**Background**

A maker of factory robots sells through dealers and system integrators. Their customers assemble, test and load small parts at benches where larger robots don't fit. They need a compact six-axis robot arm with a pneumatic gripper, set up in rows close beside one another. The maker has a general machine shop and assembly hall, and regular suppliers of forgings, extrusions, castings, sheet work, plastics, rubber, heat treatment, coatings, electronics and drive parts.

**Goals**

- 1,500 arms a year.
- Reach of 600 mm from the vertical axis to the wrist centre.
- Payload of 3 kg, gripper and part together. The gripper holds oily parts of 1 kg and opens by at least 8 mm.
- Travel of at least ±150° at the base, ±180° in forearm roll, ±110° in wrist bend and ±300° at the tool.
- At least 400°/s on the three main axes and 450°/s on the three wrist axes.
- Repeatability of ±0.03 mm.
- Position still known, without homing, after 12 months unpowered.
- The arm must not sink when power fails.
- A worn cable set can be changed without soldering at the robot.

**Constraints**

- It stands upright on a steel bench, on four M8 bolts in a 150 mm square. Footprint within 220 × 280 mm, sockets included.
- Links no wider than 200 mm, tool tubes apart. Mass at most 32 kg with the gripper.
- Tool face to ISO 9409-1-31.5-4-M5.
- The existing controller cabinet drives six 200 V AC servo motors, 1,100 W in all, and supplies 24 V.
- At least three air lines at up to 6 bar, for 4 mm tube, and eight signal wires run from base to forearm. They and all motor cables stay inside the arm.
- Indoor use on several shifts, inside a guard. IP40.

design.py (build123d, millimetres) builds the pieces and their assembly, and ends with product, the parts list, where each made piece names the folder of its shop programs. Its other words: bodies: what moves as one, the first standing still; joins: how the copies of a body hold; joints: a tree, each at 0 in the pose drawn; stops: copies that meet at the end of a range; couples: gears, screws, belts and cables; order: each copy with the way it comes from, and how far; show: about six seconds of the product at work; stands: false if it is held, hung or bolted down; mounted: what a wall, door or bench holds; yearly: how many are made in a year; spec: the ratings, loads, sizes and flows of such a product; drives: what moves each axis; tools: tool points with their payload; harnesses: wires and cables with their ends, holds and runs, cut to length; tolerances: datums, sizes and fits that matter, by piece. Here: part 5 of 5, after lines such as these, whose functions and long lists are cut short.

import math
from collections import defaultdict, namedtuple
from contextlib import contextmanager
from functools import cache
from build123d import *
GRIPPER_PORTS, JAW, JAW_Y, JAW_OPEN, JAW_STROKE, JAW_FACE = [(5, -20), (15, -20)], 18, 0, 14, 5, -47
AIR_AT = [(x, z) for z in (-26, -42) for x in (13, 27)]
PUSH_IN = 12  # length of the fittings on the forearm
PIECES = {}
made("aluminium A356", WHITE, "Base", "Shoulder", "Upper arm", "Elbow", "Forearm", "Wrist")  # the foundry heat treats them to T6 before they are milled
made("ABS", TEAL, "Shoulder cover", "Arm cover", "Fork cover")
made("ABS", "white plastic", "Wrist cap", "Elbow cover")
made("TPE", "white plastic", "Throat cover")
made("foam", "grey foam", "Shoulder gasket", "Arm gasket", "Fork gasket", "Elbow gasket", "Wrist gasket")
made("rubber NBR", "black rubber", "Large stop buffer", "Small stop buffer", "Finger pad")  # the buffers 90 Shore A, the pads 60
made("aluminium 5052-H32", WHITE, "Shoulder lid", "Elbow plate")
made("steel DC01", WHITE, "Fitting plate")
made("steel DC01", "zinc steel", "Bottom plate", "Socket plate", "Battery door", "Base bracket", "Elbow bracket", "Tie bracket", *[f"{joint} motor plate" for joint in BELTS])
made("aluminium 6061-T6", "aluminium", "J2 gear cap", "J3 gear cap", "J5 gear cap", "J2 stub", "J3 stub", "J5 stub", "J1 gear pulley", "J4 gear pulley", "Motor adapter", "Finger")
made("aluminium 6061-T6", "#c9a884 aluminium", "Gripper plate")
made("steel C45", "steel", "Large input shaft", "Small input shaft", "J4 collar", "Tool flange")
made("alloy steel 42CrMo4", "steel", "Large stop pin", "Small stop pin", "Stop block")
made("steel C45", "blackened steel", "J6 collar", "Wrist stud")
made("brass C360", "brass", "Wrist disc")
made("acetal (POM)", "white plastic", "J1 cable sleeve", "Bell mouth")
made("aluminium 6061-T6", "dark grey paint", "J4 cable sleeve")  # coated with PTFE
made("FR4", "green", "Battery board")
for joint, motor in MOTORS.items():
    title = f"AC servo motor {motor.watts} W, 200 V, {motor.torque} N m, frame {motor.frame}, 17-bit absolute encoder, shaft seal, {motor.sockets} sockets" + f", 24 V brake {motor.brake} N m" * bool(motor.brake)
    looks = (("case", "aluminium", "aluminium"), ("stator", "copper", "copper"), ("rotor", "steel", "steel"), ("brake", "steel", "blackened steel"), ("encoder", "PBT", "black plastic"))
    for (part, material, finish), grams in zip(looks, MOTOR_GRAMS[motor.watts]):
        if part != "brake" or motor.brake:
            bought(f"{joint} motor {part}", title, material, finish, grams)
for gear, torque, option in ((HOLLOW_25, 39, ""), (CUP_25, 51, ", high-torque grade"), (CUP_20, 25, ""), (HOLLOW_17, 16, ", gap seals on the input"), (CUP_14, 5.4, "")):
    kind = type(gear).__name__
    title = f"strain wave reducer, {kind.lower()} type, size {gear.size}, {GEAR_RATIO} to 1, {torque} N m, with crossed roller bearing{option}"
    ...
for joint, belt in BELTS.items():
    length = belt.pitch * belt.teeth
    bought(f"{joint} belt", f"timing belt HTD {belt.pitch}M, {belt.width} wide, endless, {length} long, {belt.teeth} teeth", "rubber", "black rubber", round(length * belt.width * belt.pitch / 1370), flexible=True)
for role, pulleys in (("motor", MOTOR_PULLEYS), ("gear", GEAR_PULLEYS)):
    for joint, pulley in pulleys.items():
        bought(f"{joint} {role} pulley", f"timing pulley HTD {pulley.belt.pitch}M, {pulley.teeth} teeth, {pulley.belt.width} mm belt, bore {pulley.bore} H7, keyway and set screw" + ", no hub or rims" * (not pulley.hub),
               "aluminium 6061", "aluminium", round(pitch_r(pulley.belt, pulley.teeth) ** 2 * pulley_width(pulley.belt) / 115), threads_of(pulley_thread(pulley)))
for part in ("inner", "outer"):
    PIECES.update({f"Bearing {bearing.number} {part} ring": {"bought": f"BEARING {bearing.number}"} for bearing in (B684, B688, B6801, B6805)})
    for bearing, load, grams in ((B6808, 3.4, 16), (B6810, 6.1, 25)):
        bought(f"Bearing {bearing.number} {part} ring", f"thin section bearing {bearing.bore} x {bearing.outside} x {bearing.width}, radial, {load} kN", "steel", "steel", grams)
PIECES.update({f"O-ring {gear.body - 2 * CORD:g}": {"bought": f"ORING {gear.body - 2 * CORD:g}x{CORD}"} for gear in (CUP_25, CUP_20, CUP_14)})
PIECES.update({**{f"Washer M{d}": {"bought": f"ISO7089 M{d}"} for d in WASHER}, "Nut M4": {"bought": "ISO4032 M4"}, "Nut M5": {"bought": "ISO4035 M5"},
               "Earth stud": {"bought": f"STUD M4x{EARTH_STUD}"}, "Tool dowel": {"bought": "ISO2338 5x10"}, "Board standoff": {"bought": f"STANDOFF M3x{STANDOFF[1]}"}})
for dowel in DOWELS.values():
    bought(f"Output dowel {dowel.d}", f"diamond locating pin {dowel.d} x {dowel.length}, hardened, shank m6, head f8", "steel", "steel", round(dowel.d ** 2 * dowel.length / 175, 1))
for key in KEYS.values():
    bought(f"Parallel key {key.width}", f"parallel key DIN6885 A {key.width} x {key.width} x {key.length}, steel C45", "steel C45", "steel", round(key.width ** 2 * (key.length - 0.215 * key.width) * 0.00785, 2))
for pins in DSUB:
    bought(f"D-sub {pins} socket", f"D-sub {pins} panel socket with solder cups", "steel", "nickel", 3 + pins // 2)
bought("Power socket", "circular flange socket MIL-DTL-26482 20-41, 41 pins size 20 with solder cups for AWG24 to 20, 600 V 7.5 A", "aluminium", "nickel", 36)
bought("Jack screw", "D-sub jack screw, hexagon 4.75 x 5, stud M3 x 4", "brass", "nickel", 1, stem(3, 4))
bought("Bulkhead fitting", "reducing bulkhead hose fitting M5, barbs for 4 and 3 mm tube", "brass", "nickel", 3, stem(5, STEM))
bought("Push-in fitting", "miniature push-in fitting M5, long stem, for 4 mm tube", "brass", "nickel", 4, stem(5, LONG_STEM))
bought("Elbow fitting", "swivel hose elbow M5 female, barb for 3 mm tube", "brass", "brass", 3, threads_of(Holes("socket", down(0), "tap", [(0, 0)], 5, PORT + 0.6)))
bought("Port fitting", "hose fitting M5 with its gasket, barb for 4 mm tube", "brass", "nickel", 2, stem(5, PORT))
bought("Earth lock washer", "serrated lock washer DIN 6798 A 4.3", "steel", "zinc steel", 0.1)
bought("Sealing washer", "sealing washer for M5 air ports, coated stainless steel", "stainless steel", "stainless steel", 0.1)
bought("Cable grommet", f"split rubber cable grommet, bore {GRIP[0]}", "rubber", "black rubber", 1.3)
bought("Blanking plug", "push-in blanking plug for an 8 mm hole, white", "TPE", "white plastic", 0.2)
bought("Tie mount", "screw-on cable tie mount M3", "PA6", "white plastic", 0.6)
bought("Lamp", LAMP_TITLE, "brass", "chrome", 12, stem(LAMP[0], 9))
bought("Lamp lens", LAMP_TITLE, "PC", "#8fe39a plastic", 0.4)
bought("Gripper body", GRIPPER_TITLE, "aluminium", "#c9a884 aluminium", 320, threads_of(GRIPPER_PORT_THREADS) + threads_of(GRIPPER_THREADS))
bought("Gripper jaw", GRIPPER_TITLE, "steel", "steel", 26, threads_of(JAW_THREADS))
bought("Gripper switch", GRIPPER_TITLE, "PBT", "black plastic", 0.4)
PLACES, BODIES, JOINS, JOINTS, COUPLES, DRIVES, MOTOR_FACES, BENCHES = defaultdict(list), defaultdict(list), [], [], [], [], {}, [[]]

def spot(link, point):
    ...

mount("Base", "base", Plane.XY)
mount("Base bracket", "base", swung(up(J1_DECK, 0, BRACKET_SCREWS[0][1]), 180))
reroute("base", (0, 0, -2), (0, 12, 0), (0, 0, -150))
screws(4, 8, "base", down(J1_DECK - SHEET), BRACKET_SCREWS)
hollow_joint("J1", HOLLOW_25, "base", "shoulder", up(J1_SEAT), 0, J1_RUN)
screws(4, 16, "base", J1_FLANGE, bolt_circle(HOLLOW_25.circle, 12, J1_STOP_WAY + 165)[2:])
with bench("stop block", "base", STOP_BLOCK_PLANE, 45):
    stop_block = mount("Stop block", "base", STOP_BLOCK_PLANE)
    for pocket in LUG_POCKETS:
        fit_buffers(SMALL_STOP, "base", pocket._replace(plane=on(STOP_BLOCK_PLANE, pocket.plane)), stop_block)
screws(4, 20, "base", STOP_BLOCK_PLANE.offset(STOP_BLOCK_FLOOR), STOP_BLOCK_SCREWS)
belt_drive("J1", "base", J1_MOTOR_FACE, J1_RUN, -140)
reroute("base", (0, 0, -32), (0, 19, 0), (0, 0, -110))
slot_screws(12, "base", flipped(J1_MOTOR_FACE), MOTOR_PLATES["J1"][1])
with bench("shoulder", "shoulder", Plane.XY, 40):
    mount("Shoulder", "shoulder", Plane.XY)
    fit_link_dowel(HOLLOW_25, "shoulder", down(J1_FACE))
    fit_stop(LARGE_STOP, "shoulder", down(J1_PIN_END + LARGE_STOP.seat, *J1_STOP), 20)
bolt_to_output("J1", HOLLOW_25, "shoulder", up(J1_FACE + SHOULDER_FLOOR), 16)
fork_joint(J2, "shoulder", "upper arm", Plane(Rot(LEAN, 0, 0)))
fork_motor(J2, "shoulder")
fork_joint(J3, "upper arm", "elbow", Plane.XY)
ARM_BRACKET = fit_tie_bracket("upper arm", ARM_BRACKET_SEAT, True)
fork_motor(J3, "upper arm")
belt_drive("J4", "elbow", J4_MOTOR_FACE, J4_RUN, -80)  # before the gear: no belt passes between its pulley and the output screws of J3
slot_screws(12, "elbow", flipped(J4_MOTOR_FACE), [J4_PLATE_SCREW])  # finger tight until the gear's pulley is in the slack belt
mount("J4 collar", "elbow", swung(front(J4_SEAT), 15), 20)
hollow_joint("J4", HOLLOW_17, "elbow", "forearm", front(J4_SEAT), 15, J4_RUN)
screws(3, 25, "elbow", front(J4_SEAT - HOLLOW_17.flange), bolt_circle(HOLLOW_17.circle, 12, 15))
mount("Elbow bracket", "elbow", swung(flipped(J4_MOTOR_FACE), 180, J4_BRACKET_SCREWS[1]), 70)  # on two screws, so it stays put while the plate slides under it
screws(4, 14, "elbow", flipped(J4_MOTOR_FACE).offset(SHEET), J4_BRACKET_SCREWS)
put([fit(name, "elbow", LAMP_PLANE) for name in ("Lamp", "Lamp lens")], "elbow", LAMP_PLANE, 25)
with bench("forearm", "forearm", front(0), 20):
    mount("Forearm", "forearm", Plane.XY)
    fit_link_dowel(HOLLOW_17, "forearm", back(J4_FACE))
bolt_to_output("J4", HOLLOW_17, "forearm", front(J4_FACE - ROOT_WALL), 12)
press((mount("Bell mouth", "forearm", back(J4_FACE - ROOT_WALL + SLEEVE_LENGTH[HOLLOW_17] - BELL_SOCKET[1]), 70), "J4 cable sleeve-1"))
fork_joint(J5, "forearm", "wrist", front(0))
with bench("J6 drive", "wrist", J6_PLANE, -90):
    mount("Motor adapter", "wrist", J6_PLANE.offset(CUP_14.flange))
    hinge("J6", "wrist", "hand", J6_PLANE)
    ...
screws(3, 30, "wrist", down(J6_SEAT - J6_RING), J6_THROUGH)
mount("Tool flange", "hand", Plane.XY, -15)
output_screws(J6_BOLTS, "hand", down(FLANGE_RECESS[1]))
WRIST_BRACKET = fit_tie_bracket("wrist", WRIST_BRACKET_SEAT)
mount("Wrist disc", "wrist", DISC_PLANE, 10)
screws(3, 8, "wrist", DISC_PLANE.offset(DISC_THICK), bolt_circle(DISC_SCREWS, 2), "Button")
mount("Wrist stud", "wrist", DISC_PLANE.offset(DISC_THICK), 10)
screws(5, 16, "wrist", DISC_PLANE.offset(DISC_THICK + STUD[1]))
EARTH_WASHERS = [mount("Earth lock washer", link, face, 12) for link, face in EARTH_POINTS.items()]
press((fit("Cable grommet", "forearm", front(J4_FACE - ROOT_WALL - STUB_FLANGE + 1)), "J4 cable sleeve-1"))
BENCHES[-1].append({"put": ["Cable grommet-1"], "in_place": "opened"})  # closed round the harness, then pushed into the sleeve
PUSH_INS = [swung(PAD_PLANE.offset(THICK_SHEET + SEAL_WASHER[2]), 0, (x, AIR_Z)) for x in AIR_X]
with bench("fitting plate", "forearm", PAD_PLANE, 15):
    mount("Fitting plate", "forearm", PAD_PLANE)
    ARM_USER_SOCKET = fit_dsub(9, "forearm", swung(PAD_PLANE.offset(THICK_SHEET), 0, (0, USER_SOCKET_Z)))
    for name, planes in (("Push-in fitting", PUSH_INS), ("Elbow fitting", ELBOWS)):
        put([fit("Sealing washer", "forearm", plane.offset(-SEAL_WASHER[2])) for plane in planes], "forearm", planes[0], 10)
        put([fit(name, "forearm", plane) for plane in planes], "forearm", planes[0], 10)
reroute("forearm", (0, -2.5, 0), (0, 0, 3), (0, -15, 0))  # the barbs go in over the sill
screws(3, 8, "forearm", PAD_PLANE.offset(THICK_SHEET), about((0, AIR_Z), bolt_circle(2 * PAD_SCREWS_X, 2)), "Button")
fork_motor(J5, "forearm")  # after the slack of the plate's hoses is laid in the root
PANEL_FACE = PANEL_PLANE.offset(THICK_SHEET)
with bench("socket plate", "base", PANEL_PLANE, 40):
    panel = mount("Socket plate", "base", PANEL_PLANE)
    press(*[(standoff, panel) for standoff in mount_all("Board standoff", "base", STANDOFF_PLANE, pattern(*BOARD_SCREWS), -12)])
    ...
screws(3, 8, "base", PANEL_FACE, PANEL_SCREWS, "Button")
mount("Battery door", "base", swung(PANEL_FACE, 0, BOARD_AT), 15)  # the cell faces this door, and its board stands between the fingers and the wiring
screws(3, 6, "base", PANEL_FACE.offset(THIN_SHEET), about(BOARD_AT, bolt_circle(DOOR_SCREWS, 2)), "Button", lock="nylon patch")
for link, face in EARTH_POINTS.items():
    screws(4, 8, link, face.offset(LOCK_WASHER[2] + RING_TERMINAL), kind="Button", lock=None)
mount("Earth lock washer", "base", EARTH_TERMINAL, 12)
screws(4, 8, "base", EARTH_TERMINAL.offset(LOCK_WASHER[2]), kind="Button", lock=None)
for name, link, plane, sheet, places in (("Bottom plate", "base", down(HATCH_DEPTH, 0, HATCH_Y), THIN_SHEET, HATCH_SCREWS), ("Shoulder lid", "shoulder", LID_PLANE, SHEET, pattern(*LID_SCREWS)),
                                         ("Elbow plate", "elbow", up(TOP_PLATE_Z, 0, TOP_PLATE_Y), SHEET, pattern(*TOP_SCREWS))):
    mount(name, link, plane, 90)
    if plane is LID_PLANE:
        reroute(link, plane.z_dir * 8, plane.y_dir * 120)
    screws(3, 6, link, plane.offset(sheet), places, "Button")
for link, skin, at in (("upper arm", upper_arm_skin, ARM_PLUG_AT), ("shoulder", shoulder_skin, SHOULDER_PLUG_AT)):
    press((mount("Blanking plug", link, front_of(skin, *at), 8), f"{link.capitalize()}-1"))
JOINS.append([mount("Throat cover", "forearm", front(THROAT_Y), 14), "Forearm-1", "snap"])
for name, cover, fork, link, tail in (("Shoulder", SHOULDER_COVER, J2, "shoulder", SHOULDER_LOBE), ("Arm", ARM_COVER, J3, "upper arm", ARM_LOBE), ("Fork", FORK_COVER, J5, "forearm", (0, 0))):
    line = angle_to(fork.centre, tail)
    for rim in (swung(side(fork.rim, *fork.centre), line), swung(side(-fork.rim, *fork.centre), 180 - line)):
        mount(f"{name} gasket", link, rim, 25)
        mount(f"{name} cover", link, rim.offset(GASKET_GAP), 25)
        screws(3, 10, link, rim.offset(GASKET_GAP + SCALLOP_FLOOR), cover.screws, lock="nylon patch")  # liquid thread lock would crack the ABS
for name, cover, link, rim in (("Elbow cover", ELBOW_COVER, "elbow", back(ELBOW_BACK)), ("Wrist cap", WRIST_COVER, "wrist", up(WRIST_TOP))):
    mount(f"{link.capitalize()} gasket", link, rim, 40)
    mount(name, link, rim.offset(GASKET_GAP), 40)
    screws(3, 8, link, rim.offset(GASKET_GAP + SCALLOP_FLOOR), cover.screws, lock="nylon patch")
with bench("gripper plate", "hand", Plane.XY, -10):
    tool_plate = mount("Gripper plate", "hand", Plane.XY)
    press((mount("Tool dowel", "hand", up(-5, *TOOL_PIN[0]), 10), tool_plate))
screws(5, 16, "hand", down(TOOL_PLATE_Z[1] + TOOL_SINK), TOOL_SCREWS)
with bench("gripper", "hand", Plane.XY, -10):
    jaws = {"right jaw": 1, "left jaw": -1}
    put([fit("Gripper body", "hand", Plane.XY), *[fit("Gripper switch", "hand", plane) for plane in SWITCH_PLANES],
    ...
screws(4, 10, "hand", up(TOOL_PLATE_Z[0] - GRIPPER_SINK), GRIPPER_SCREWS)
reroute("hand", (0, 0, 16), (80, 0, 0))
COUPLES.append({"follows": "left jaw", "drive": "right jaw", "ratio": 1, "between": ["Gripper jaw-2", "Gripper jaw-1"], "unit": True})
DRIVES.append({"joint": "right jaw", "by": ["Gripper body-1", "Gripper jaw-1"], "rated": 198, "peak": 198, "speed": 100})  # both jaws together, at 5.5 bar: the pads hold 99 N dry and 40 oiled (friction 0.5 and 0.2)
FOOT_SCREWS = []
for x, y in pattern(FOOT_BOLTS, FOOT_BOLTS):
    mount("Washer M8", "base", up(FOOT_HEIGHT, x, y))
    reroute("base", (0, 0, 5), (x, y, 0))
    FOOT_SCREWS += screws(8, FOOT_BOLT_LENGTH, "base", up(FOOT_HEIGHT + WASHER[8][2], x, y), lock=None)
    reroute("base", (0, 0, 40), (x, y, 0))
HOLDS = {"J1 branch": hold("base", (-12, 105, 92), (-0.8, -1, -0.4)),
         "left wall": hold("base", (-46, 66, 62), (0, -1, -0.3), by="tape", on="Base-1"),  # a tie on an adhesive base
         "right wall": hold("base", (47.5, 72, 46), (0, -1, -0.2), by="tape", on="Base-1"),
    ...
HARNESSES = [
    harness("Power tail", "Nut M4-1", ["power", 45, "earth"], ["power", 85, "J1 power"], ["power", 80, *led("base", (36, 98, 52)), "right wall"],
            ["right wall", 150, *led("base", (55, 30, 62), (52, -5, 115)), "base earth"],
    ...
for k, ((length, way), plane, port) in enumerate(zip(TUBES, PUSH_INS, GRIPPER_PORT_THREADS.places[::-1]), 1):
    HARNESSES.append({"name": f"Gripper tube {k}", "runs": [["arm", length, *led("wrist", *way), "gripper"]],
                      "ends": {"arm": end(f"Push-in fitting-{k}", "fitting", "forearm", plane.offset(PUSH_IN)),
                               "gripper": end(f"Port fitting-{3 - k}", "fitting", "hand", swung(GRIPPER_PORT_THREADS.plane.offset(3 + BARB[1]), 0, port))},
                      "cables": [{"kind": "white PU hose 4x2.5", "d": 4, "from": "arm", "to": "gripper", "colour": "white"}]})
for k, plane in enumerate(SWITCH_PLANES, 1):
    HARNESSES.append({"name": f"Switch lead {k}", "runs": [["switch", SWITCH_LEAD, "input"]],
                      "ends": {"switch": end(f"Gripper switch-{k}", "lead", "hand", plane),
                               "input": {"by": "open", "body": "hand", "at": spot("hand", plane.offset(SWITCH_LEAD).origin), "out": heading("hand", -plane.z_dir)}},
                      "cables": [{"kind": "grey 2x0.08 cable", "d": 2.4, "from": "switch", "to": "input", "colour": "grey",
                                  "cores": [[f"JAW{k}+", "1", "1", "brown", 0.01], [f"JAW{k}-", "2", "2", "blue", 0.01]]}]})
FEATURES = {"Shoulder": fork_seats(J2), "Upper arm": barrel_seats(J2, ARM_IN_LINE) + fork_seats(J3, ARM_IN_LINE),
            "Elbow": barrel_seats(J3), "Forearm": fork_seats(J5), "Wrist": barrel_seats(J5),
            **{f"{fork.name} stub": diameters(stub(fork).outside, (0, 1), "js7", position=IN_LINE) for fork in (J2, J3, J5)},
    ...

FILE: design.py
product = {
    "name": "Six-axis industrial robot arm with pneumatic gripper",
    "yearly": 1500,
    "pieces": PIECES,
    "bodies": dict(BODIES),
    "joins": JOINS,
    "joints": JOINTS,
    "stops": [{"joint": "right jaw", "at": at, "between": ["Gripper jaw-1", "Gripper body-1"]} for at in (0, JAW_STROKE)],
    "couples": COUPLES,
    "drives": DRIVES,
    "tools": [{"on": "Tool flange-1", "at": spot("hand", (0, 0, 0)), "payload_kg": 3}],  # tool and part together
    "harnesses": HARNESSES,
    "order": BENCHES[0],
    "show": [{"move": {"J2": 22, "J3": -8, "J5": -14}, "seconds": 0.8},
             {"move": {"right jaw": JAW_STROKE}, "seconds": 0.3},
             {"move": {"J2": -40, "J3": 5, "J5": 35, "J6": -60}, "seconds": 0.9},
             {"move": {"J1": 175, "J4": 70, "J5": -30, "J3": -25}, "seconds": 1.4},
             {"move": {"J2": 22, "J3": -8, "J4": 0, "J5": -14, "J6": 45}, "seconds": 1},
             {"move": {"right jaw": 0}, "seconds": 0.3},
             {"move": {"J1": 0, "J2": 0, "J3": 0, "J5": 0, "J6": 0}, "seconds": 1.4}],
    "stands": False,  # bolted to a steel bench
    "mounted": ["Base-1", *FOOT_SCREWS],
    "tolerances": {name: {"general": "ISO 2768-mK", "features": features} for name, features in FEATURES.items()},
    "spec": {"grams": 27600,  # the arm's 27 kg, and 0.6 for the tool
             "volts": 200, "watts": 1100, "ip": 40, "loads": [{"in": "Gripper body-1", "bar": 6}],
             "flows": [{"of": "air", "bar": 6, "in": spot("base", PANEL_FACE.from_local_coords((*AIR_AT[3], 5))), "out": spot("forearm", PUSH_INS[3].offset(PUSH_IN - 2).origin)}]},  # one of four like lines
}
